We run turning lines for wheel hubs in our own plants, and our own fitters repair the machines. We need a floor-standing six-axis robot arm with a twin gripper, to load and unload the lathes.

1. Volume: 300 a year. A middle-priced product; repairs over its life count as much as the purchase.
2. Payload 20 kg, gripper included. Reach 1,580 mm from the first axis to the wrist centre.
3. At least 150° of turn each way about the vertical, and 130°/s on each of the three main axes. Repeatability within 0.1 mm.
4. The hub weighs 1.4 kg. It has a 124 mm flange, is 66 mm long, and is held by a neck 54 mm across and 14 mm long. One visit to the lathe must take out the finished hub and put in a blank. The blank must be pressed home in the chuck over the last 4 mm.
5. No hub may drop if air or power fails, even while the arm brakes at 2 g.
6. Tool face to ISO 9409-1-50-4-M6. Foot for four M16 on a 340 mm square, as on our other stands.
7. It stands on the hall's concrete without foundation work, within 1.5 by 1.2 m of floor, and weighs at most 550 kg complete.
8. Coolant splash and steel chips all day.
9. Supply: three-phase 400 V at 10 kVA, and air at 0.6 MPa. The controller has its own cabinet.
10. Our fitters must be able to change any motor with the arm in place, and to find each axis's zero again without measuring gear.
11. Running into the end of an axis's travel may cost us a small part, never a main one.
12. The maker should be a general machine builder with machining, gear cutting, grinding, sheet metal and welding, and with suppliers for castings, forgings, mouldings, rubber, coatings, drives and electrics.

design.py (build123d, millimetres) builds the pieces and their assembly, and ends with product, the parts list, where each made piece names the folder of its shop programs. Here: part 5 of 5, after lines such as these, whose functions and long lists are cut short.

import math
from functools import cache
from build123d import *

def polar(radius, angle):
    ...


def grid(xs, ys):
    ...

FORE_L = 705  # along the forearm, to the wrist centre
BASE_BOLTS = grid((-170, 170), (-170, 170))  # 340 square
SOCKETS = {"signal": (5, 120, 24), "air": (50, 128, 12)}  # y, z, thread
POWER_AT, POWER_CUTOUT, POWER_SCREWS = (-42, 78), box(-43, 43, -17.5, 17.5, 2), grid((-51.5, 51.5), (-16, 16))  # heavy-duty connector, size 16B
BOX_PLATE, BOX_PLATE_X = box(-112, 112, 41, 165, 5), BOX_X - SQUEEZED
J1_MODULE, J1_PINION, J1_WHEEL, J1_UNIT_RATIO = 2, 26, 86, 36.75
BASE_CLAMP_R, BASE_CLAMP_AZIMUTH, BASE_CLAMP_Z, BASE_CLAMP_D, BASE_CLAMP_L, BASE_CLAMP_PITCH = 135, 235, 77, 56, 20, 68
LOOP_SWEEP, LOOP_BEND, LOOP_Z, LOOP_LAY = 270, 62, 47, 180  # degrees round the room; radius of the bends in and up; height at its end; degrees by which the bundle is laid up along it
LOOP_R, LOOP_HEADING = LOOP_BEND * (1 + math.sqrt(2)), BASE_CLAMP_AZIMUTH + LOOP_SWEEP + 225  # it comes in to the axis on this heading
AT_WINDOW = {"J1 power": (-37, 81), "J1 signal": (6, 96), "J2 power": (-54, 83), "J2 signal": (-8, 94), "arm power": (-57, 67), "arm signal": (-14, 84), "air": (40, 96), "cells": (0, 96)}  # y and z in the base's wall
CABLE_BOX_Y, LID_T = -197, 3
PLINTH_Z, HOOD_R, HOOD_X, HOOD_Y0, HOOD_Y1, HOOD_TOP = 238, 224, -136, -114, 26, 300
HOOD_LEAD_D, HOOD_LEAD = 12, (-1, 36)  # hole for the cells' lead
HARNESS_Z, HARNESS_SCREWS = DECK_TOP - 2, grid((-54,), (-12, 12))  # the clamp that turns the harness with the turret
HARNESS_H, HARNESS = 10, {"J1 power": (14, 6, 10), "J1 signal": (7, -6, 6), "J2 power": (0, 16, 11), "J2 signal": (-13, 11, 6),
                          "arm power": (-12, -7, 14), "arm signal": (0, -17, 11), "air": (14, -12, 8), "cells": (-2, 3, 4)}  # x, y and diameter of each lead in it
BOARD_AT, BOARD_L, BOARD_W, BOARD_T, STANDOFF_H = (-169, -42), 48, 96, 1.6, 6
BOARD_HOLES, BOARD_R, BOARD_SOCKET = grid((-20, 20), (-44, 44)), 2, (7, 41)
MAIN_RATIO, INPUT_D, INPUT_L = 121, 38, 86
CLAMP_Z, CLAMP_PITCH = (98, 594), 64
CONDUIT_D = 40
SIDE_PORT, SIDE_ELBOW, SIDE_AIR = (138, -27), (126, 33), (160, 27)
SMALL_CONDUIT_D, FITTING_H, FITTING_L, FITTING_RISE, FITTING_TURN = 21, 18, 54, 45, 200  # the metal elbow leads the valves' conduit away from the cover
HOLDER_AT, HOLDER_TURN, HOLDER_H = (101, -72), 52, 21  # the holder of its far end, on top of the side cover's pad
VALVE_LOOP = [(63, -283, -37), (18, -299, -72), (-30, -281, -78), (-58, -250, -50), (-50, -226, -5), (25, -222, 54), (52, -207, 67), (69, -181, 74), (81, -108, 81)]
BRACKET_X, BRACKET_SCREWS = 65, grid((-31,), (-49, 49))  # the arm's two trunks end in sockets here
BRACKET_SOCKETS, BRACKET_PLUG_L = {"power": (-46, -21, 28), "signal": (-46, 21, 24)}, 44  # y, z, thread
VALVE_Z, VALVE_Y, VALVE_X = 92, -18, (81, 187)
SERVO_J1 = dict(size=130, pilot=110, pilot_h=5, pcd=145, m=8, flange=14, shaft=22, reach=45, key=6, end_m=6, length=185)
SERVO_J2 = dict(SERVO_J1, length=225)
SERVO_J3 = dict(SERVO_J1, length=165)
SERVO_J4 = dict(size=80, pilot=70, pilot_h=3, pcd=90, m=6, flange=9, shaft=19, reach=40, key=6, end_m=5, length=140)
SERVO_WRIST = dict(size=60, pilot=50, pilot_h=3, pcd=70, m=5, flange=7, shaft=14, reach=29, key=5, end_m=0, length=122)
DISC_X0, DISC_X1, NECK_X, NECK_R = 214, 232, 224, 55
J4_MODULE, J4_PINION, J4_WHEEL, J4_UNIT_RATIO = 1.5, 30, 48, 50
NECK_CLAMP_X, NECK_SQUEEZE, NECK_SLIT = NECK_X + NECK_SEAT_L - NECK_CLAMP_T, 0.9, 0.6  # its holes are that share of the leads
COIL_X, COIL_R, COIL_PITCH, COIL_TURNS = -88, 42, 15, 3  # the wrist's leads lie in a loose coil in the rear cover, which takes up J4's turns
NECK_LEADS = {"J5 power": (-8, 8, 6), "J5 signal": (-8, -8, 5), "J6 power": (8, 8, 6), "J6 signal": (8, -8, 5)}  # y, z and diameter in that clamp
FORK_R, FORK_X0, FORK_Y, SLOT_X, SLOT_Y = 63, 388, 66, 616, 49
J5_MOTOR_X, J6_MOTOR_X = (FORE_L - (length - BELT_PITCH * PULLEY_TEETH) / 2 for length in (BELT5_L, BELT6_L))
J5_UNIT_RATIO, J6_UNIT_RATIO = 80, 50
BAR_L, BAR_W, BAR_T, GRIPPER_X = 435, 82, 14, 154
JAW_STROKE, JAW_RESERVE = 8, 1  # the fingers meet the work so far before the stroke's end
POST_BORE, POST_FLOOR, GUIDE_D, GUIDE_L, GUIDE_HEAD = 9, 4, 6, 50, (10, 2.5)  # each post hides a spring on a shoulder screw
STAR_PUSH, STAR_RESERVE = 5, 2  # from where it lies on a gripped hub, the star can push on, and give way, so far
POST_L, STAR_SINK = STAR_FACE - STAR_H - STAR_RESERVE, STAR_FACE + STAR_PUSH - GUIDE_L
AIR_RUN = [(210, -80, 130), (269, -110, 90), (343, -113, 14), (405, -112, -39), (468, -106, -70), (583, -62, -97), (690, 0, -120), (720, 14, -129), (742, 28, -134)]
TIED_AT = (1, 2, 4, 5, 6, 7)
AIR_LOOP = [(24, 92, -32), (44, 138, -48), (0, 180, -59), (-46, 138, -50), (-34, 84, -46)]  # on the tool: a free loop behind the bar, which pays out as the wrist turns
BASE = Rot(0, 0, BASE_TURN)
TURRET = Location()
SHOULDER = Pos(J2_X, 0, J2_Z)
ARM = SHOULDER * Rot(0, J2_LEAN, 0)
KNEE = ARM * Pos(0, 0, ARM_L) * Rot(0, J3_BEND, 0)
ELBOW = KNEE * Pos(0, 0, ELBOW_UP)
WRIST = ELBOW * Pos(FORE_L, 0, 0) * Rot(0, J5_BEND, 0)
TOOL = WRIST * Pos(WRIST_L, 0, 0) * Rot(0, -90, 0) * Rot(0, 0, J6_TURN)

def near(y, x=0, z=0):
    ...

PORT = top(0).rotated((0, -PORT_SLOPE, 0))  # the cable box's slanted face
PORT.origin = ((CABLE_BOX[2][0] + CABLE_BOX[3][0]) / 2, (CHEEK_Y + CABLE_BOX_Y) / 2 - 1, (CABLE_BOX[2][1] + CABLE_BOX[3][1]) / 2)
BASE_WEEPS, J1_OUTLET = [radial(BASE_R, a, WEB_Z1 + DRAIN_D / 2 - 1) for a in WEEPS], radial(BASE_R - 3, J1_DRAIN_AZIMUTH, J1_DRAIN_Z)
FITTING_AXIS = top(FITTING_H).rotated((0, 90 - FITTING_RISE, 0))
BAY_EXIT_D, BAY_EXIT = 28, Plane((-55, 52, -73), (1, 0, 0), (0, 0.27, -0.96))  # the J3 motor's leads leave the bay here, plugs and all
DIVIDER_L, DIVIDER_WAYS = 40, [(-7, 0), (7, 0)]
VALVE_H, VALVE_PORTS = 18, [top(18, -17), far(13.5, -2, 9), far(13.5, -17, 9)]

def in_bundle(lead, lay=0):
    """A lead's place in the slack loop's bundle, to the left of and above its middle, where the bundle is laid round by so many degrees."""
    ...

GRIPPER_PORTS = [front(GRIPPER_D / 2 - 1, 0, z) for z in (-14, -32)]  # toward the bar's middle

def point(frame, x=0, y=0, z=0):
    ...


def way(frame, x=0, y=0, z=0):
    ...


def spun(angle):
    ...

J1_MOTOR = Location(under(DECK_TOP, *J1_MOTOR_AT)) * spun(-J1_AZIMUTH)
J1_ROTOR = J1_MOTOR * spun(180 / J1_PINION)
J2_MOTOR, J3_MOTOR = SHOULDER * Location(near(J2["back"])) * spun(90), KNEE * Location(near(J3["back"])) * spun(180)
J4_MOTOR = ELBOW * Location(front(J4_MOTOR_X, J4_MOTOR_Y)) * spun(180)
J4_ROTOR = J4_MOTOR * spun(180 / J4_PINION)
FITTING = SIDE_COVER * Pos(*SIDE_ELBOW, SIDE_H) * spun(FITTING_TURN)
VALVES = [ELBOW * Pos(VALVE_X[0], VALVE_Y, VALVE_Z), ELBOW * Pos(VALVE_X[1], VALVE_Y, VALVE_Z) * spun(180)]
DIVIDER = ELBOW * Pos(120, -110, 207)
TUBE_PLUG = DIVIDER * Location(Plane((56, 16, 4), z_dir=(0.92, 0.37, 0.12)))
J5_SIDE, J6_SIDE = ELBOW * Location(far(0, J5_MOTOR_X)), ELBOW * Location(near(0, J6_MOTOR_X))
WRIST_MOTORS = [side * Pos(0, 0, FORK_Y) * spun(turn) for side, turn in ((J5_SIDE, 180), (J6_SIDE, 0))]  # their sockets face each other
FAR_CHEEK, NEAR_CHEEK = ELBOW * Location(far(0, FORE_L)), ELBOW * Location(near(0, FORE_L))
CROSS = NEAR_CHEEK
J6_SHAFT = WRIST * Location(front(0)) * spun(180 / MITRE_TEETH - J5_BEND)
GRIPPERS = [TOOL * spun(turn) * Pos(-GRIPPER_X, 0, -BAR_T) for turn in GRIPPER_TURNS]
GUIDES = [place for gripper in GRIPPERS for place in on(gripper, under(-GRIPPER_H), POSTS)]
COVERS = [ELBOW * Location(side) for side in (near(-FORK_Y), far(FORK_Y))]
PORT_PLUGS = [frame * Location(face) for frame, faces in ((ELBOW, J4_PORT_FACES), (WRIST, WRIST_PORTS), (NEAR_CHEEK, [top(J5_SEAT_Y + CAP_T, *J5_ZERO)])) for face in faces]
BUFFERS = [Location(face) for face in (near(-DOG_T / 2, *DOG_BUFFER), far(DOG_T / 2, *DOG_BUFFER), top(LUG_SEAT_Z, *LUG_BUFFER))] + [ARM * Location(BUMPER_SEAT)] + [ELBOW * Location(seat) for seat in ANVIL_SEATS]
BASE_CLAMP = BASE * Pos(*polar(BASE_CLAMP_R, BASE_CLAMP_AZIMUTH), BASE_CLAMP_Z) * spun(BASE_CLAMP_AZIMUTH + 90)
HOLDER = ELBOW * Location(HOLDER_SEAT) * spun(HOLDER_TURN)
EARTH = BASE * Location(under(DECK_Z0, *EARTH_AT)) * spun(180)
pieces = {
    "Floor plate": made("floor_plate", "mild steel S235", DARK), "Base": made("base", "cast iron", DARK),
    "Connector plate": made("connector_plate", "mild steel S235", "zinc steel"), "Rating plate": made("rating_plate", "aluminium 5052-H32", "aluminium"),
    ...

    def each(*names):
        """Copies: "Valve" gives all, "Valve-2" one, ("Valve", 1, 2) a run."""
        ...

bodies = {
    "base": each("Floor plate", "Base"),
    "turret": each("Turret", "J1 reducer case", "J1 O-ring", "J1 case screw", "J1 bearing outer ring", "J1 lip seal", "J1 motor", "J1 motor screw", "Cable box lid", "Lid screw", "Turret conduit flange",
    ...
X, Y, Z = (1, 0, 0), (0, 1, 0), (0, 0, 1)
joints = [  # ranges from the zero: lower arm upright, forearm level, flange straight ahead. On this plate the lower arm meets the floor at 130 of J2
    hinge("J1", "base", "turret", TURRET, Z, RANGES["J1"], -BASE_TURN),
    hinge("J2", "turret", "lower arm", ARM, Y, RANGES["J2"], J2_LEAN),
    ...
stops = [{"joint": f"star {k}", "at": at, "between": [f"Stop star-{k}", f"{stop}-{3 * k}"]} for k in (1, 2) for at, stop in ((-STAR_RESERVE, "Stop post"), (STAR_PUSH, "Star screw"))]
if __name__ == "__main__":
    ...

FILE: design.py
    springs = [{"copy": f"Star spring-{j}", "from": ["tool", point(place, 0, 0, POST_FLOOR)], "to": [f"star {(j + 2) // 3}", point(place, 0, 0, POST_L + STAR_RESERVE)]} for j, place in enumerate(GUIDES, 1)]

    def couple(follows, drive, follower, driver, **how):
        return {"follows": follows, "drive": drive, "between": each(follower, driver), **how}

    couples = [
        couple("J1 wheel", "J1", "J1 reducer centre gear", "J1 reducer carrier", ratio=-J1_UNIT_RATIO, unit=True),
        couple("J1 rotor", "J1 wheel", "J1 pinion", "J1 wheel", ratio=-J1_WHEEL / J1_PINION),
        couple("J2 rotor", "J2", "J2 reducer input gear", "J2 reducer carrier", ratio=MAIN_RATIO, unit=True),
        couple("J3 rotor", "J3", "J3 reducer input gear", "J3 reducer carrier", ratio=-MAIN_RATIO, unit=True),
        couple("J4 wheel", "J4", "J4 reducer input", "J4 reducer output", ratio=-J4_UNIT_RATIO, unit=True),
        couple("J4 rotor", "J4 wheel", "J4 pinion", "J4 wheel", ratio=-J4_WHEEL / J4_PINION),
        couple("J5 input", "J5", "J5 reducer input", "J5 reducer output", ratio=-J5_UNIT_RATIO, unit=True),
        couple("J5 rotor", "J5 input", "Motor pulley-1", "J5 pulley", belt="J5 belt-1"),
        couple("J6 input", "J6", "J6 reducer input", "J6 reducer output", ratio=-J6_UNIT_RATIO, unit=True),
        couple("cross shaft", "J6 input", "Mitre gear-1", "Mitre gear-2", ratio=-1),
        couple("J6 rotor", "cross shaft", "Motor pulley-2", "J6 pulley", belt="J6 belt-1"),
    ]

    def drive(joint, motor, k, rated, peak, speed, **more):
        return {"joint": joint, "by": [f"{motor}-{k}", f"{motor} shaft-{k}"], "rated": rated, "peak": peak, "speed": speed, "brake": True, **more}

    drives = [  # the lesser of motor x ratio x efficiency and the reducer's own rating
        drive("J1", "J1 motor", 1, 620, 1850, 148), drive("J2", "J2 motor", 1, 1078, 2690, 148), drive("J3", "J3 motor", 1, 412, 1029, 148),
        drive("J4", "J4 motor", 1, 76, 216, 222), drive("J5", "Wrist motor", 1, 63, 137, 222), drive("J6", "Wrist motor", 2, 25, 56, 360, **{"with": "J5"}),
        *({"joint": f"jaw {k}", "by": [f"Gripper body-{(k + 2) // 3}", f"Gripper jaw-{k}"], "rated": 395, "peak": 440, "speed": 40} for k in range(1, 7)),
    ]

    def put(names, frame, *side, travel=None):
        return {"put": each(*names) if isinstance(names, list) else [names] if names[0] == "@" else each(names), "from": way(frame, *side), **({"travel": travel} if travel else {})}

    def led(names, frame, *moves):
        """In by several straight moves, listed from its place outward."""
        return {"put": names if names[0][0] == "@" else each(*names), "path": [[round(b - a, 3) for a, b in zip(point(frame), point(frame, *move))] for move in moves]}

    def first(*names):
        return {"put": each(*names)}

    def group(name, *steps):
        return {"group": name, "steps": list(steps)}

    def unit(axis, *parts):
        return [f"{axis} reducer {part}" for part in parts]

    UP, DOWN, NEAR, FAR, AHEAD, BACK = Z, (0, 0, -1), (0, -1, 0), Y, X, (-1, 0, 0)

    def main_drive(axis, frame):  # the input gear is really screwed to the motor first, and goes in and out with it
        return [group(f"{axis} reducer", first(*unit(axis, "case", "carrier", "input gear")), put(f"Carrier dowel-{axis[1]}", frame, *NEAR, travel=30), put(f"{axis} O-ring", frame, *FAR, travel=60)),
                put(f"@{axis} reducer", frame, *NEAR, travel=200), put(f"{axis} case screw", frame, *FAR, travel=90),
                put(f"Motor O-ring-{axis[1]}", frame, *FAR, travel=30), put([f"{axis} motor", f"{axis} motor shaft"], frame, *FAR, travel=200), put(f"{axis} motor screw", frame, *FAR, travel=220), put(f"{axis} input screw", frame, *NEAR, travel=80)]

    def geared_motor(axis, frame):
        return group(f"{axis} motor", first(f"{axis} motor", f"{axis} motor shaft"), *(put(f"{axis} pinion{part}", frame, *UP, travel=60) for part in ("", " washer", " screw")))

    def wrist_motor(k, side):
        return [group(f"wrist motor {k}", first(f"Wrist motor-{k}", f"Wrist motor shaft-{k}"), put(f"Motor plate-{k}", side, *UP, travel=50), put([("Wrist motor screw", 4 * k - 3, 4 * k)], side, *DOWN, travel=140),
                      put(f"Motor pulley-{k}", side, *UP, travel=40), put(f"Pulley set screw-{k}", side, *FAR, travel=30)),
                put(f"@wrist motor {k}", side, *UP, travel=160), put([("Motor plate screw", 4 * k - 3, 4 * k)], side, *UP, travel=40)]

    def mitre(k, shaft):
        return [put(f"Key-{k}", shaft, *AHEAD, travel=30), *(put(f"{name}-{k}", shaft, *DOWN, travel=40) for name in ("Mitre gear", "Shaft end washer", "Shaft end screw"))]

    def gripper(k, frame):
        jaws = range(3 * k - 2, 3 * k + 1)
        return [group(f"gripper {k}", first(f"Gripper body-{k}", *(f"Gripper jaw-{j}" for j in jaws)), put([("Gripper dowel", 2 * k - 1, 2 * k)], frame, *UP, travel=20), put([f"Finger-{j}" for j in jaws], frame, *DOWN, travel=40),
                      put([("Finger screw", 6 * k - 5, 6 * k)], frame, *DOWN, travel=90), *(put([f"{name}-{j}" for j in jaws], frame, *DOWN, travel=80) for name in ("Stop post", "Star spring")), put(f"Stop star-{k}", frame, *DOWN, travel=40),
                      put([f"Star screw-{j}" for j in jaws], frame, *DOWN, travel=90), put([("Push-in fitting", 5 + 2 * k, 6 + 2 * k)], frame, *AHEAD, travel=30)),
                put(f"@gripper {k}", frame, *DOWN, travel=60), put([("Gripper screw", 3 * k - 2, 3 * k)], frame, *UP, travel=40)]

    order = [
        first("Anchor stud"), put("Floor plate", BASE, *UP, travel=100), put("Anchor washer", BASE, *UP, travel=60), put("Anchor nut", BASE, *UP, travel=60),
        group("J1 reducer", first(*unit("J1", "case", "carrier", "centre gear")), put("Carrier dowel-1", BASE, *DOWN, travel=30), put("J1 O-ring", TURRET, *UP, travel=40), put("J1 wheel", TURRET, *UP, travel=40), put("J1 wheel screw", TURRET, *UP, travel=40),
              put(["J1 bearing inner ring", "J1 bearing outer ring"], TURRET, *UP, travel=40)),
        group("base", first("Base"), put("J1 carrier O-ring", BASE, *UP, travel=70), put("Drain plug", BASE * Location(J1_OUTLET), *UP, travel=20)),
        group("base and turret", first("Turret"), put("J1 lip seal", TURRET, *DOWN, travel=100), put("@J1 reducer", TURRET, *DOWN, travel=100),
              put("J1 case screw", TURRET, *DOWN, travel=60), put("@base", BASE, *DOWN, travel=100), put([("Conical washer M12", 1, 9)], BASE, *DOWN, travel=120), put("J1 carrier screw", BASE, *DOWN, travel=160),
              put("Sleeve O-ring", BASE, *DOWN, travel=120), put("Cable sleeve", BASE, *DOWN, travel=260), *(put(name, BASE, *DOWN, travel=130) for name in ("Sleeve screw", "Earth terminal", "Earth screw", "Base harness clamp", "Base clamp screw"))),
        put("@base and turret", BASE, *UP, travel=100), put("Base dowel", BASE, *UP, travel=60),
        *(led([f"Base bolt-{k}"], BASE, (0, 0, 50), (x * 3, y * 3, 0)) for k, (x, y) in enumerate(BASE_BOLTS, 1)),
        group("connector plate", first("Connector plate"), put(["Power socket", "Signal socket", "Air inlet"], BASE, *BACK, travel=40), put("Power socket screw", BASE, *BACK, travel=130),
              put(["Signal socket nut", "Air inlet nut"], BASE, *AHEAD, travel=30)),
        put("Connector gasket", BASE, *BACK, travel=20), put("@connector plate", BASE, *BACK, travel=60), put("Connector plate screw", BASE, *BACK, travel=40), put(["Rating plate", "Stop block"], BASE, *UP, travel=150), put("Stop block screw", BASE, *UP, travel=150),
        put("Dog dowel", TURRET, *AHEAD, travel=40), put("Stop dog", TURRET, *AHEAD, travel=40), put("Dog screw", TURRET, *AHEAD, travel=60), *(put(f"Buffer-{k}", place, *UP, travel=30) for k, place in enumerate(BUFFERS[:3], 1)),
        put("Sleeve liner", TURRET, *UP, travel=180), *(put(name, TURRET, *UP, travel=90) for name in ("Harness clamp", "Harness screw", "Hood gasket", "Board pillar", "Battery board", "Board screw", "Battery hood", "Hood screw")), put("Hood grommet", TURRET, *AHEAD, travel=20),
        put("Turret conduit flange", Location(PORT), *UP, travel=25), put("Turret flange screw", Location(PORT), *UP, travel=40), put("Cable box lid", TURRET, *NEAR, travel=30), put("Lid screw", TURRET, *NEAR, travel=30),
        *main_drive("J2", SHOULDER)[:3], put([("Grease plug", 4, 7)], SHOULDER, *FAR, travel=230), put(["Grease plug-8", "Motor O-ring-1"], TURRET, *UP, travel=420),
        geared_motor("J1", J1_ROTOR), put("@J1 motor", TURRET, *UP, travel=450), put("J1 motor screw", TURRET, *UP, travel=420),
        *main_drive("J2", SHOULDER)[3:], group("lower arm", first("Lower arm"), put("Buffer-4", BUFFERS[3], *UP, travel=20), put(["J2 carrier O-ring", "J3 carrier O-ring"], ARM, *FAR, travel=30)),
        *(put(name, ARM, *NEAR, travel=120) for name in ("@lower arm", [("Conical washer M12", 10, 21)], "J2 carrier screw", [("Grease plug", 1, 3)], "Conduit clamp", "Clamp screw")),
        group("J4 reducer", first(*unit("J4", "housing", "output", "input")), put("J4 wheel", ELBOW, *BACK, travel=30), put("J4 wheel screw", ELBOW, *BACK, travel=30)),
        group("forearm flange", first("Forearm flange"), put("Neck dowel", ELBOW, *AHEAD, travel=20), put("Output dowel-1", ELBOW, *BACK, travel=20)), geared_motor("J4", J4_ROTOR), main_drive("J3", KNEE)[0],
        group("elbow", first("Elbow housing"), put("Grease plug-9", KNEE, *FAR, travel=30), *main_drive("J3", KNEE)[1:], put(["J4 lip seal", "J4 motor O-ring"], ELBOW, *BACK, travel=220),
              *(put(f"Buffer-{k}", BUFFERS[k - 1], *UP, travel=20) for k in (5, 6)), put([("Port plug", 1, 2)], ELBOW, *FAR, travel=20), put("J4 O-ring", ELBOW, *AHEAD, travel=40), put("@J4 reducer", ELBOW, *AHEAD, travel=100), put("J4 unit screw", ELBOW, *AHEAD, travel=50),
              put("@J4 motor", ELBOW, *BACK, travel=260), put("J4 motor screw", ELBOW, *BACK, travel=230), put(["Dust ring", "J4 output O-ring"], ELBOW, *AHEAD, travel=30), put("@forearm flange", ELBOW, *AHEAD, travel=30),
              put("J4 output screw", ELBOW, *AHEAD, travel=40), put("Cable tube", ELBOW, *AHEAD, travel=150)),
        put("@elbow", KNEE, *FAR, travel=100), put("Conical washer M14", ARM, *NEAR, travel=120), put("J3 carrier screw", ARM, *NEAR, travel=120),
        group("forearm", first("Forearm"), put("Neck cable clamp", ELBOW, *BACK, travel=50)), put("@forearm", ELBOW, *AHEAD, travel=60),
        *(led([("Neck screw", 3 * k + 1, 3 * k + 3)], ELBOW, (20, 0, 0), (0, *polar(150, 45 + 90 * k))) for k in range(4)),
        group("wrist body", first("Wrist body"), put("Output dowel-2", ELBOW, *FAR, travel=20), *(put(f"Port plug-{k}", PORT_PLUGS[k - 1], *UP, travel=20) for k in (3, 4))), put("@wrist body", ELBOW, *AHEAD, travel=150), put(unit("J5", "housing", "output", "input"), ELBOW, *FAR, travel=80), put("J5 unit screw", ELBOW, *FAR, travel=60), put("J5 output screw", ELBOW, *NEAR, travel=130),
        group("J6 reducer", first(*unit("J6", "housing", "output", "input")), put("J6 stub shaft", J6_SHAFT, *DOWN, travel=30), put("Stub screw", J6_SHAFT, *DOWN, travel=50), *mitre(2, J6_SHAFT)),
        put("J6 O-ring", WRIST, *AHEAD, travel=30), put("@J6 reducer", WRIST, *AHEAD, travel=100), put("J6 unit screw", WRIST, *AHEAD, travel=40),
        group("cross shaft", first("Cross shaft"), put(["Cross bearing inner ring-1", "Cross bearing outer ring-1"], CROSS, *UP, travel=70), put("Bearing spacer", CROSS, *UP, travel=60), mitre(1, CROSS)[0]),
        group("trunnion", first("Trunnion"), put("@cross shaft", CROSS, *DOWN, travel=80), put(["Cross bearing inner ring-2", "Cross bearing outer ring-2"], CROSS, *UP, travel=40),
              put("Cross shaft lip seal", CROSS, *DOWN, travel=40), *mitre(1, CROSS)[1:], put("Pulley spacer", CROSS, *UP, travel=40)),
        put("Trunnion O-ring", CROSS, *UP, travel=60), put("@trunnion", CROSS, *UP, travel=80), put("Trunnion screw", CROSS, *UP, travel=60), put(["Wrist bearing inner ring", "Wrist bearing outer ring"], CROSS, *UP, travel=60),
        put("Bearing cap", CROSS, *UP, travel=60), put(["Bearing cap screw", "Port plug-5"], CROSS, *UP, travel=40), put("Key-3", CROSS, *AHEAD, travel=20),
        *(put(name, CROSS, *UP, travel=40) for name in ("J6 pulley", "Shaft end washer-3", "Shaft end screw-3")), put("J5 pulley", FAR_CHEEK, *UP, travel=30), put("J5 pulley screw", FAR_CHEEK, *UP, travel=30),
        *wrist_motor(1, J5_SIDE), *wrist_motor(2, J6_SIDE),
        *({"put": [f"{axis} belt-1"], "in_place": "wound"} for axis in ("J5", "J6")),  # endless: hooked over the motor's pulley, slid onto the other, and tensioned in the plate's slots
        *(put(names, place, *UP, travel=60) for k, place in enumerate(COVERS, 1) for names in (f"Fork gasket-{k}", f"Fork cover-{k}", [("Fork cover screw", 6 * k - 5, 6 * k)])),
        group("plug bracket", first("Plug bracket"), put(["Arm power socket", "Arm signal socket"], ELBOW, *BACK, travel=30), put(["Arm power socket nut", "Arm signal socket nut"], ELBOW, *AHEAD, travel=30)),
        led(["@plug bracket"], ELBOW, (-100, 0, 0), (0, 8, 0), (-100, 0, 0)), put("Bracket screw", ELBOW, *BACK, travel=180),
        put("Bay grommet", ELBOW, *BAY_EXIT.z_dir, travel=15), put("Rear gasket", ELBOW, *BACK, travel=20), put("Rear cover", ELBOW, *BACK, travel=60), put("Rear cover screw", ELBOW, *BACK, travel=100),
        *(put(name, ELBOW, *NEAR, travel=70) for name in ("Side gasket", "Side cover", "Side cover screw", "Conduit elbow", "Air outlet", "Elbow conduit flange", "Elbow flange screw", "Tie mount", "Tie mount screw", "Boss screw")),
        put(["Air divider", "Tube plug"], ELBOW, *NEAR, travel=70),  # they hang on their tubes, and are pushed onto them last
        put("Valve", ELBOW, *UP, travel=40), put("Valve screw", ELBOW, *UP, travel=40), put("Conduit holder", HOLDER, *UP, travel=40), put("Holder screw", HOLDER, *UP, travel=50),
        *(put(f"Push-in fitting-{3 * k + j + 1}", place * Location(port), *UP, travel=25) for k, place in enumerate(VALVES) for j, port in enumerate(VALVE_PORTS)),
        group("tool flange", first("Tool flange"), put("Output dowel-3", TOOL, *UP, travel=20), put("Tool dowel", TOOL, *DOWN, travel=20)),
        *(put(name, TOOL, *DOWN, travel=40) for name in ("@tool flange", "Tool flange screw", "Centring plug", "Tool bar", "Bar screw")),
        *gripper(1, GRIPPERS[0]), *gripper(2, GRIPPERS[1]), put("Workpiece", TOOL, *DOWN, travel=40),  # the hubs are picked with the jaws open, and held only by their grip
    ]

    def run(body, frame, *spots):
        """Points of a cable's way on one body: (x, y, z), or (x, y, z, heading)."""
        return [(body, Vector(point(frame, *s[:3])), Vector(way(frame, *s[3])) if len(s) > 3 else None) for s in spots]

    def cable(d, finish, *runs):
        spots = [s for r in runs for s in r]
        toward = lambda a, b: (spots[b][1] - spots[a][1]).normalized() if 0 <= a and b < len(spots) else Vector()
        return {"d": d, "finish": finish, "through": [[body, list(at), [round(v, 4) for v in (heading or toward(k - 1, k) + toward(k, k + 1)).normalized()]] for k, (body, at, heading) in enumerate(spots)]}

    def slack_loop(lead):
        """From the base's clamp round the cable room, in toward the axis and up into the sleeve. The bundle is laid up, so that all its leads are about as long."""
        spots, last, (left, up) = [], BASE * spun(LOOP_HEADING), in_bundle(lead)
        for k in range(1, LOOP_SWEEP // 45):
            share = 45 * k / LOOP_SWEEP
            inward, above = in_bundle(lead, LOOP_LAY * (1 - share))
            spots.append((*polar(BASE_CLAMP_R + (LOOP_R - BASE_CLAMP_R) * share - inward, BASE_CLAMP_AZIMUTH + 45 * k), BASE_CLAMP_Z + (LOOP_Z - BASE_CLAMP_Z) * share + above))
        turning = [(*polar(LOOP_BEND - left, turn), up, (*polar(1, turn + 90), 0)) for turn in range(135, 271, 45)]
        climbing = [(*polar(LOOP_BEND - up, turn), -left, (*polar(1, turn + 90), 0)) for turn in (-45, 0)]
        return run("base", BASE, *spots) + run("base", last * Pos(-LOOP_BEND, LOOP_BEND, LOOP_Z), *turning) + run("base", last * Location(near(0, -LOOP_BEND, LOOP_Z + LOOP_BEND)), *climbing)

    def rising(name, dy, dz, lead):
        """From a socket's cord grip through the base's clamp and the slack loop to the turret's clamp; it twists between the two clamps."""
        y0, z0 = (v + dv for v, dv in zip(SOCKETS.get(name, POWER_AT), (dy, dz)))
        clamped = [(end * BASE_CLAMP_L / 2, *in_bundle(lead, LOOP_LAY), X) for end in (-1, 1)]
        return (run("base", BASE, (BOX_PLATE_X + 11, y0, z0, X), (-195, *AT_WINDOW[lead])) + run("base", BASE_CLAMP, *clamped) + slack_loop(lead)
                + run("turret", TURRET, (*HARNESS[lead][:2], HARNESS_Z + HARNESS_H - 2, Z)))

    def plug(body, motor, s, which):
        half, cap = s["size"] / 2, 0.22 * s["length"]
        return run(body, motor, (1.25 * half, 0, cap - s["length"] + 0.2 * half + 4 if which == "power" else cap / 2 - s["length"], BACK))

    def conduit(dx=0, dy=0):
        """From the turret's cable box over the shoulder, up the lower arm and on to the elbow's side cover."""
        # Over the elbow it bows away from the arm: 280 lie free, of which J3 takes up 250 at most
        return (run("turret", TURRET, (96, -173.5 + dy, 331 - dx, X), (165 + dx * 0.4, -175 + dy, 347 - dx), (215 + dx, -178 + dy, 400 - dx * 0.4))
                + run("lower arm", ARM, (32 + dx, -174 + dy, -40), (20 + dx, -160 + dy, 42), (dx, -146 + dy, CLAMP_Z[0], Z), (dx, -139 + dy, 200, Z), (dx, -139 + dy, 500, Z), (dx, -146 + dy, CLAMP_Z[1], Z), (12 + dx * 0.8 + dy * 0.4, -180 + dy * 0.5, 648 - dx * 0.6 + dy * 0.8, (0.3, -0.85, 0.4)))
                + run("elbow", ELBOW, (53 + dx * 0.7 - dy * 0.2, -220 + dy, -130 - dx * 0.7 - dy * 0.2, (0.65, 0.05, 0.75)), (122 + dx * 0.7 - dy * 0.2, -143 + dy, -45 - dx * 0.7 - dy * 0.2, (0.62, 0.35, 0.7))))

    def trunk(dx, dy, *beyond):
        return [run("turret", TURRET, (-6 + dx, -48, 322 + dy, NEAR), (4 + dx, -130, 298 + dy), (38 + dx, -169 + dy, 304 - dx), (72, -173.5 + dy, 326 - dx)), conduit(dx, dy),
                run("elbow", ELBOW, (SIDE_PORT[0] + dx, -112, SIDE_PORT[1] + dy, Y), *beyond)]

    def socket_back(name):
        """Where a trunk ends on the plug bracket. It is drawn up from the base before its contacts are pushed into the socket here."""
        return BRACKET_X - LID_T + 14, *BRACKET_SOCKETS[name][:2], BACK

    def branch(name, dy, dz, heading=BACK):
        """A lead where it leaves its plug on the bracket."""
        y, z, _ = BRACKET_SOCKETS[name]
        return run("elbow", ELBOW, (BRACKET_X - LID_T - BRACKET_PLUG_L, y + dy, z + dz, heading))

    def valve_conduit(side=0):
        """From the metal elbow to the holder, in a loop that stands outboard of the lower arm wherever that sweeps."""
        return (run("elbow", FITTING * Location(FITTING_AXIS), (0, -side, FITTING_L - 4, Z)) + run("elbow", ELBOW, *((x, y, z + side) for x, y, z in VALVE_LOOP))
                + run("elbow", HOLDER, *((x, 0, HOLDER_H + side, X) for x in (-8, 14))))

    def valve_lead(finish, side, x):
        """One of a coil's two cores, through the metal elbow and the small conduit."""
        return cable(2, finish, branch("signal", -9, side - 2), run("elbow", ELBOW, (8, -63, 10 + side), (22, -72, side, X), (72, -72, side, X), (116, -88, 26 + side)),
                     run("elbow", FITTING, (0, -side, FITTING_H - 8, Z)), valve_conduit(side), run("elbow", ELBOW, (x, VALVE_Y - 11, VALVE_Z + 11, (0.5, 0.85, 0.15))))

    def through_j4(lead):
        """Back into the rear cover, round the coil, and forward through the cable tube to the neck's clamp: 1.4 m of free lead for J4's turn each way."""
        y, z = (v * 0.4 for v in NECK_LEADS[lead][:2])
        coil = [(COIL_X - COIL_PITCH * k / 4 + z, *polar(COIL_R + y, 90 - 90 * k), (-0.06, *polar(1, -90 * k))) for k in range(4 * COIL_TURNS + 1)]
        end = COIL_X - COIL_PITCH * COIL_TURNS
        return (run("elbow", ELBOW, (-44, -52 - y, 4 + z), *coil, (end - 14 + z, 40 + y, 4, (-0.35, 0, -0.94)), (end - 23 + z, 14, -21 - y, NEAR), (end + 2, -13 + z, -12 - y, (1, 0, 0.35)),
                    (-8, y, 20 + z, X), (95, y, z, X))
                + run("forearm", ELBOW, (NECK_X - 16, y, z, X), *((x, 2.5 * y, 2.5 * z, X) for x in (NECK_CLAMP_X - 2, FORK_X0 - 60))))

    def to_wrist_motor(k, which, side):
        """Past the J6 motor, above or below it, into the gap between the two."""
        y = (-1, 1)[k] * (19 if which == "power" else 43)
        beyond = [(J6_MOTOR_X + 42, y, side * 40, X), (J6_MOTOR_X + 62, y, side * 20, (0, 0, -side))] if k else []
        return run("forearm", ELBOW, (J6_MOTOR_X - 24, y * 0.8, side * 38), (J6_MOTOR_X + 22, y, side * 40, X), *beyond) + plug("forearm", WRIST_MOTORS[k], SERVO_WRIST, which)

    def air_line(k):
        """From a valve, along the forearm in one bundle, round the wrist, to a gripper's port."""
        a, b = grid((-3.2, 3.2), (-3.2, 3.2))[k]
        valve, port, gripper = VALVES[k // 2] * Location(VALVE_PORTS[1 + k % 2]), Location(GRIPPER_PORTS[k % 2]), GRIPPERS[k // 2]
        bundle = [(x + a * (z > -50), y + b, z + a) for x, y, z in AIR_RUN]
        out = [(85 - 10 * k, 45, 122 + 6 * k), (150, 10, 146 + 8 * k), (205, -50, 128 + 8 * k)] if k < 2 else [(188 + 14 * (k - 2), -72, 112), (218 + 8 * (k - 2), -96, 132)]
        level = GRIPPER_PORTS[k % 2].origin.Z - BAR_T
        loop = [(x * (1 + b / 45), 136 + (y - 136) * (1 + b / 45), z + a) for x, y, z in AIR_LOOP]
        tail = [(-36, 36, level - 6), (-60, 6, level)] if k < 2 else [(-4, 34, level - 4), (54, 3, level)]
        return cable(6, "clear", run("elbow", valve, (0, 0, 17, Z)), run("elbow", ELBOW, *out, bundle[1]), run("forearm", ELBOW, *bundle[2:-2]),
                     run("tool", ELBOW, bundle[-2]), run("tool", TOOL, *loop, *tail), run("tool", gripper * port, (0, 0, 17, DOWN)))

    def divider(end, k, heading):
        return run("elbow", DIVIDER, (end * DIVIDER_L / 2, *DIVIDER_WAYS[k], heading))

    def tie(k):
        """A cable tie round the bundle."""
        a, b, c = map(Vector, AIR_RUN[k - 1:k + 2])
        across = ELBOW * Location(Plane(b, z_dir=(b - a).normalized() + (c - b).normalized()))
        return cable(2.5, "white plastic", run("elbow" if b.X < FORK_X0 - FORK_R else "forearm" if b.X < FORE_L else "tool", across, *((*polar(9.5, turn), 0, (*polar(1, turn + 90), 0)) for turn in range(0, 361, 90))))

    def tie_loop(*spots):
        """A long tie, closed loosely."""
        heading = tuple(b - a for a, b in zip(spots[-1], spots[1]))
        return cable(1.6, "white plastic", run("elbow", ELBOW, (*spots[0], heading), *spots[1:], (*spots[0], heading)))

    # Supply, all from the controller's own cabinet (three-phase 400 V, 10 kVA), which is left out:
    #   six servo drives, 400 V: J1 6 A (18 peak), J2 10.5 A (27), J3 4.5 A (14), J4 2.4 A (7), J5 and J6 1.4 A (4) -> the power socket's three 830 V modules:
    #     J1, J2 and J3 on the 40 A poles of one each, J4, J5 and J6 on three of the 10 A poles of one each (18 phases, 3 poles spare);
    #     2.5 mm2 cores to J1 and J2; J3 (1.5) to J6 (0.5) in one trunk of 21 cores to the plug bracket, and on from its plug in a lead to each
    #   24 V 5 A, brake outputs: J1 to J3 0.9 A and 16 N m each, J4 0.45 A and 3.2 N m, J5 and J6 0.3 A and 1.3 N m each -> the 12 poles of the power socket's fourth module, and a pair in each motor's power cable
    #   protective earth: the power socket's shell on the bare connector plate, a lead of its own to the base, and a core to each motor's frame, which lies on a bare face of its link
    #   5 V 1.5 A and RS-485 from the drives: six encoders -> signal socket; a shielded cable to J1 and to J2, a trunk of shielded pairs to the plug bracket, and a lead from there to each of the others
    #   24 V outputs: two valve coils, 0.1 A each -> signal trunk, then two cores to each through the small conduit
    #   3.6 V from the battery board: the encoders' turn counters while the cabinet is off -> signal socket, where it is bridged to each encoder's battery pair
    #   air, 0.6 MPa: inlet -> 8 mm tube in the conduit -> outlet on the side cover -> divider -> valves -> grippers. Without current or air a gripper is shut, by its spring,
    #     and keeps its hub: 3 x 180 N on the serrations (friction 0.2) hold 108 N, against 11 N of the star and 14 N of weight, or 53 N while the arm brakes at 2 g.
    #     The pressure switch of the cabinet's air unit then stops the arm.
    #   Each drive limits its motor's current and trips on overload, or on the winding's thermal protector, which the encoder reports over its RS-485 pair.
    #   The leads through J1 and J4 are torsion cable for 360 degrees a metre, and the air tube is polyurethane. Between the base's clamp and the turret's each is 1 m long or more,
    #     so that J1 asks 170 degrees a metre of it at most. J1 to J4 and the mitre gears run in grease.
    #   The stop buttons and the gate switch are wired to the cabinet: they take the drives' torque off and drop the brakes.
    POWER, SIGNAL, HOSE = "black rubber", "dark grey plastic", "black plastic"
    POWER_TRUNK, SIGNAL_TRUNK, AIR_TRUNK = (-7, 0), (7, 6), (7, -6)
    cables = [
        cable(CONDUIT_D, HOSE, conduit()),  # both conduits are smooth, without their corrugation
        cable(SMALL_CONDUIT_D, HOSE, valve_conduit()),
        valve_lead("red plastic", 3, 121), valve_lead("black plastic", 1, 126), valve_lead("red plastic", -1, 143), valve_lead("black plastic", -3, 148),
        cable(4, "green plastic", run("base", BASE, (BOX_PLATE_X + 11, POWER_AT[0] + 36, POWER_AT[1] + 10, X), (-195, 52, 88), (-130, 42, 102)), run("base", EARTH, (16, 0, 3, (-0.7, 0, -0.7)))),  # earth
        cable(10, POWER, rising("power", 20, 0, "J1 power"), run("turret", TURRET, (45, 14, 335), (130, 20, 352), (172, 110, 372), (165, 195, 392), (125, 200, 395)), plug("turret", J1_MOTOR, SERVO_J1, "power")),
        cable(6, SIGNAL, rising("signal", 5, 4, "J1 signal"), run("turret", TURRET, (42, 12, 358), (125, 18, 372), (160, 110, 405), (152, 185, 430), (120, 192, 433)), plug("turret", J1_MOTOR, SERVO_J1, "signal")),
        cable(11, POWER, rising("power", 2, 0, "J2 power"), run("turret", TURRET, (8, 18, 360), (50, 20, 470), (95, 80, 580), (135, 135, 648), (178, 151, 645)), plug("turret", J2_MOTOR, SERVO_J2, "power")),
        cable(6, SIGNAL, rising("signal", 5, -4, "J2 signal"), run("turret", TURRET, (-6, 14, 370), (42, 28, 490), (92, 110, 590), (140, 175, 640), (180, 190, 635)), plug("turret", J2_MOTOR, SERVO_J2, "signal")),
        cable(14, POWER, rising("power", -20, 0, "arm power"), *trunk(*POWER_TRUNK, socket_back("power"))),  # J3 to J6, power and brakes
        cable(11, SIGNAL, rising("signal", -5, 0, "arm signal"), *trunk(*SIGNAL_TRUNK, (124, -66, 2), socket_back("signal"))),  # J3 to J6 encoders, and the valves
        cable(8, "clear", rising("air", 0, 0, "air"), *trunk(*AIR_TRUNK, (149, -80, -4, (0.2, 0, 1)), (SIDE_AIR[0], -106, SIDE_AIR[1], NEAR))),
        cable(4, SIGNAL, rising("signal", 0, 7, "cells"), run("turret", TURRET, (-24, 3, 298), (-75, 0, 288), (HOOD_X + 4, HOOD_LEAD[0], PLINTH_Z + HOOD_LEAD[1], BACK),
                                                            (HOOD_X - 9, HOOD_LEAD[0], PLINTH_Z + HOOD_LEAD[1], BACK), (BOARD_AT[0] + BOARD_SOCKET[0], BOARD_AT[1] + BOARD_SOCKET[1], 249, DOWN))),  # the cells
        cable(8, POWER, branch("power", 2, -8), run("elbow", ELBOW, (-26, -28, -38), (-50, 22, -42), (-50, 52, -73, BAY_EXIT.z_dir), (-70, 82, -110), (-118, 108, -150), (-116, 114, -181)), plug("elbow", J3_MOTOR, SERVO_J3, "power")),

        cable(6, SIGNAL, branch("signal", 2, -7), run("elbow", ELBOW, (-32, -36, -6), (-61, 20, -36), (-61, 52, -73, BAY_EXIT.z_dir), (-78, 95, -112), (-116, 138, -150), (-113, 149, -181)), plug("elbow", J3_MOTOR, SERVO_J3, "signal")),
        cable(7, POWER, branch("power", 8, 5, (-0.7, 0.6, 0.3)), plug("elbow", J4_MOTOR, SERVO_J4, "power")),
        cable(6, SIGNAL, branch("signal", 8, -1), plug("elbow", J4_MOTOR, SERVO_J4, "signal")),
        cable(6, POWER, branch("power", -1, 7), through_j4("J5 power"), to_wrist_motor(0, "power", 1)),
        cable(5, SIGNAL, branch("signal", 2, 6), through_j4("J5 signal"), to_wrist_motor(0, "signal", -1)),
        cable(6, POWER, branch("power", -7, 1), through_j4("J6 power"), to_wrist_motor(1, "power", 1)),
        cable(5, SIGNAL, branch("signal", -4, 6), through_j4("J6 signal"), to_wrist_motor(1, "signal", -1)),
        cable(6, "clear", run("elbow", ELBOW, (SIDE_AIR[0], -130, SIDE_AIR[1], NEAR), (142, -176, 40), (97, -196, 72), (57, -185, 107), (27, -150, 156), (45, -124, 196)), divider(-1, 0, X)),
        cable(6, "clear", divider(1, 0, X), run("elbow", ELBOW, (182, -108, 205), (205, -75, 175), (204, VALVE_Y, VALVE_Z + 35, DOWN))),
        cable(6, "clear", divider(-1, 1, BACK), run("elbow", ELBOW, (72, -84, 198), (62, -38, 165), (64, VALVE_Y, VALVE_Z + 35, DOWN))),
        cable(6, "clear", divider(1, 1, X), run("elbow", TUBE_PLUG, (0, 0, -8, Z))),  # a spare way
        *(air_line(k) for k in range(4)),  # they belong to this tool, whose data in the controller keep J4 and J6 within a quarter turn each way of this pose
        *(tie(k) for k in TIED_AT),
        tie_loop((107, -134, -12), (126, -141, 3), (144, -130, 24), (131, -119, 50), (106, -118, 36), (96, -122, 0), (95, -124, -24)),
        tie_loop((78, -100, 64), (140, -103, 70), (182, -104, 62), (203, -104, 30), (204, -104, -34), (168, -104, -70), (120, -102, -73), (80, -97, -62), (76, -96, 0)),
    ]
    product = {
        "name": "Six-axis industrial robot arm, 20 kg, with a twin gripper",
        "yearly": 300,
        "pieces": pieces, "bodies": bodies, "joints": joints, "couples": couples, "drives": drives, "stops": stops, "springs": springs,
        # The dowels (m6 in H7) and the lip seals are drawn at their nominal sizes, without their interference
        "joins": [["Base dowel-1", "Floor plate-1", "press"], ["Base dowel-2", "Floor plate-1", "press"], ["Tool dowel-1", "Tool flange-1", "press"], ["Rating plate-1", "Base-1", "glue"],
                  ["Hood grommet-1", "Battery hood-1", "press"], ["Bay grommet-1", "Elbow housing-1", "press"], ["Dust ring-1", "Elbow housing-1", "glue"],
                  ["Cable tube-1", "Forearm flange-1", "glue"], ["Neck cable clamp-1", "Forearm-1", "press"], ["J1 lip seal-1", "Turret-1", "press"], ["J4 lip seal-1", "Elbow housing-1", "press"],
                  ["J1 bearing inner ring-1", "J1 wheel-1", "press"], ["Wrist bearing inner ring-1", "Trunnion-1", "press"], *([f"Cross bearing inner ring-{k}", "Cross shaft-1", "press"] for k in (1, 2)),
                  *([f"Carrier dowel-{k}", f"J{k} reducer carrier-1", "press"] for k in (1, 2, 3)), ["Dog dowel-1", "Turret-1", "press"],
                  *([f"Output dowel-{k}", link, "press"] for k, link in enumerate(each("Forearm flange", "Wrist body", "Tool flange"), 1)), ["Cross shaft lip seal-1", "Trunnion-1", "press"],
                  ["Neck dowel-1", "Forearm flange-1", "press"], *([f"Gripper dowel-{k}", f"Gripper body-{(k + 1) // 2}", "press"] for k in range(1, 5))],
        "tools": [{"on": "Tool flange-1", "at": point(TOOL, 0, 0, -60), "payload_kg": 20}],
        "cables": cables, "order": order,
        "show": [
            {"move": {"J2": 12, "J3": -30, "J5": 18}, "seconds": 1},
            {"move": {"J1": 100, "J2": 35, "J3": -55, "J5": -45}, "seconds": 1.5},
            {"move": {"J4": 90, "J5": -100, "J6": -90}, "seconds": 0.9},
            {"move": {"J6": 90}, "seconds": 0.7},
            {"move": {f"jaw {k}": JAW_STROKE - JAW_RESERVE for k in (4, 5, 6)}, "seconds": 0.3},
            {"move": {"star 2": STAR_PUSH}, "seconds": 0.2},
            {"move": {"star 2": 0}, "seconds": 0.3},
            {"move": {f"jaw {k}": 0 for k in (4, 5, 6)}, "seconds": 0.3},
            {"move": {"J1": -70, "J2": 20, "J3": -15, "J4": 0, "J5": -5}, "seconds": 1.6},
            {"move": {"J1": 0, "J2": 0, "J3": 0, "J5": 0, "J6": 0}, "seconds": 1}],
        "stands": False, "mounted": each("Floor plate", "Anchor stud"),  # the studs go on into the concrete, against which their nuts draw
        "spec": {"grams": 434000, "volts": 400, "watts": 8550, "mates": [["Tool flange-1", "PCD 50"], ["Base-1", "holes 340"]]},
    }
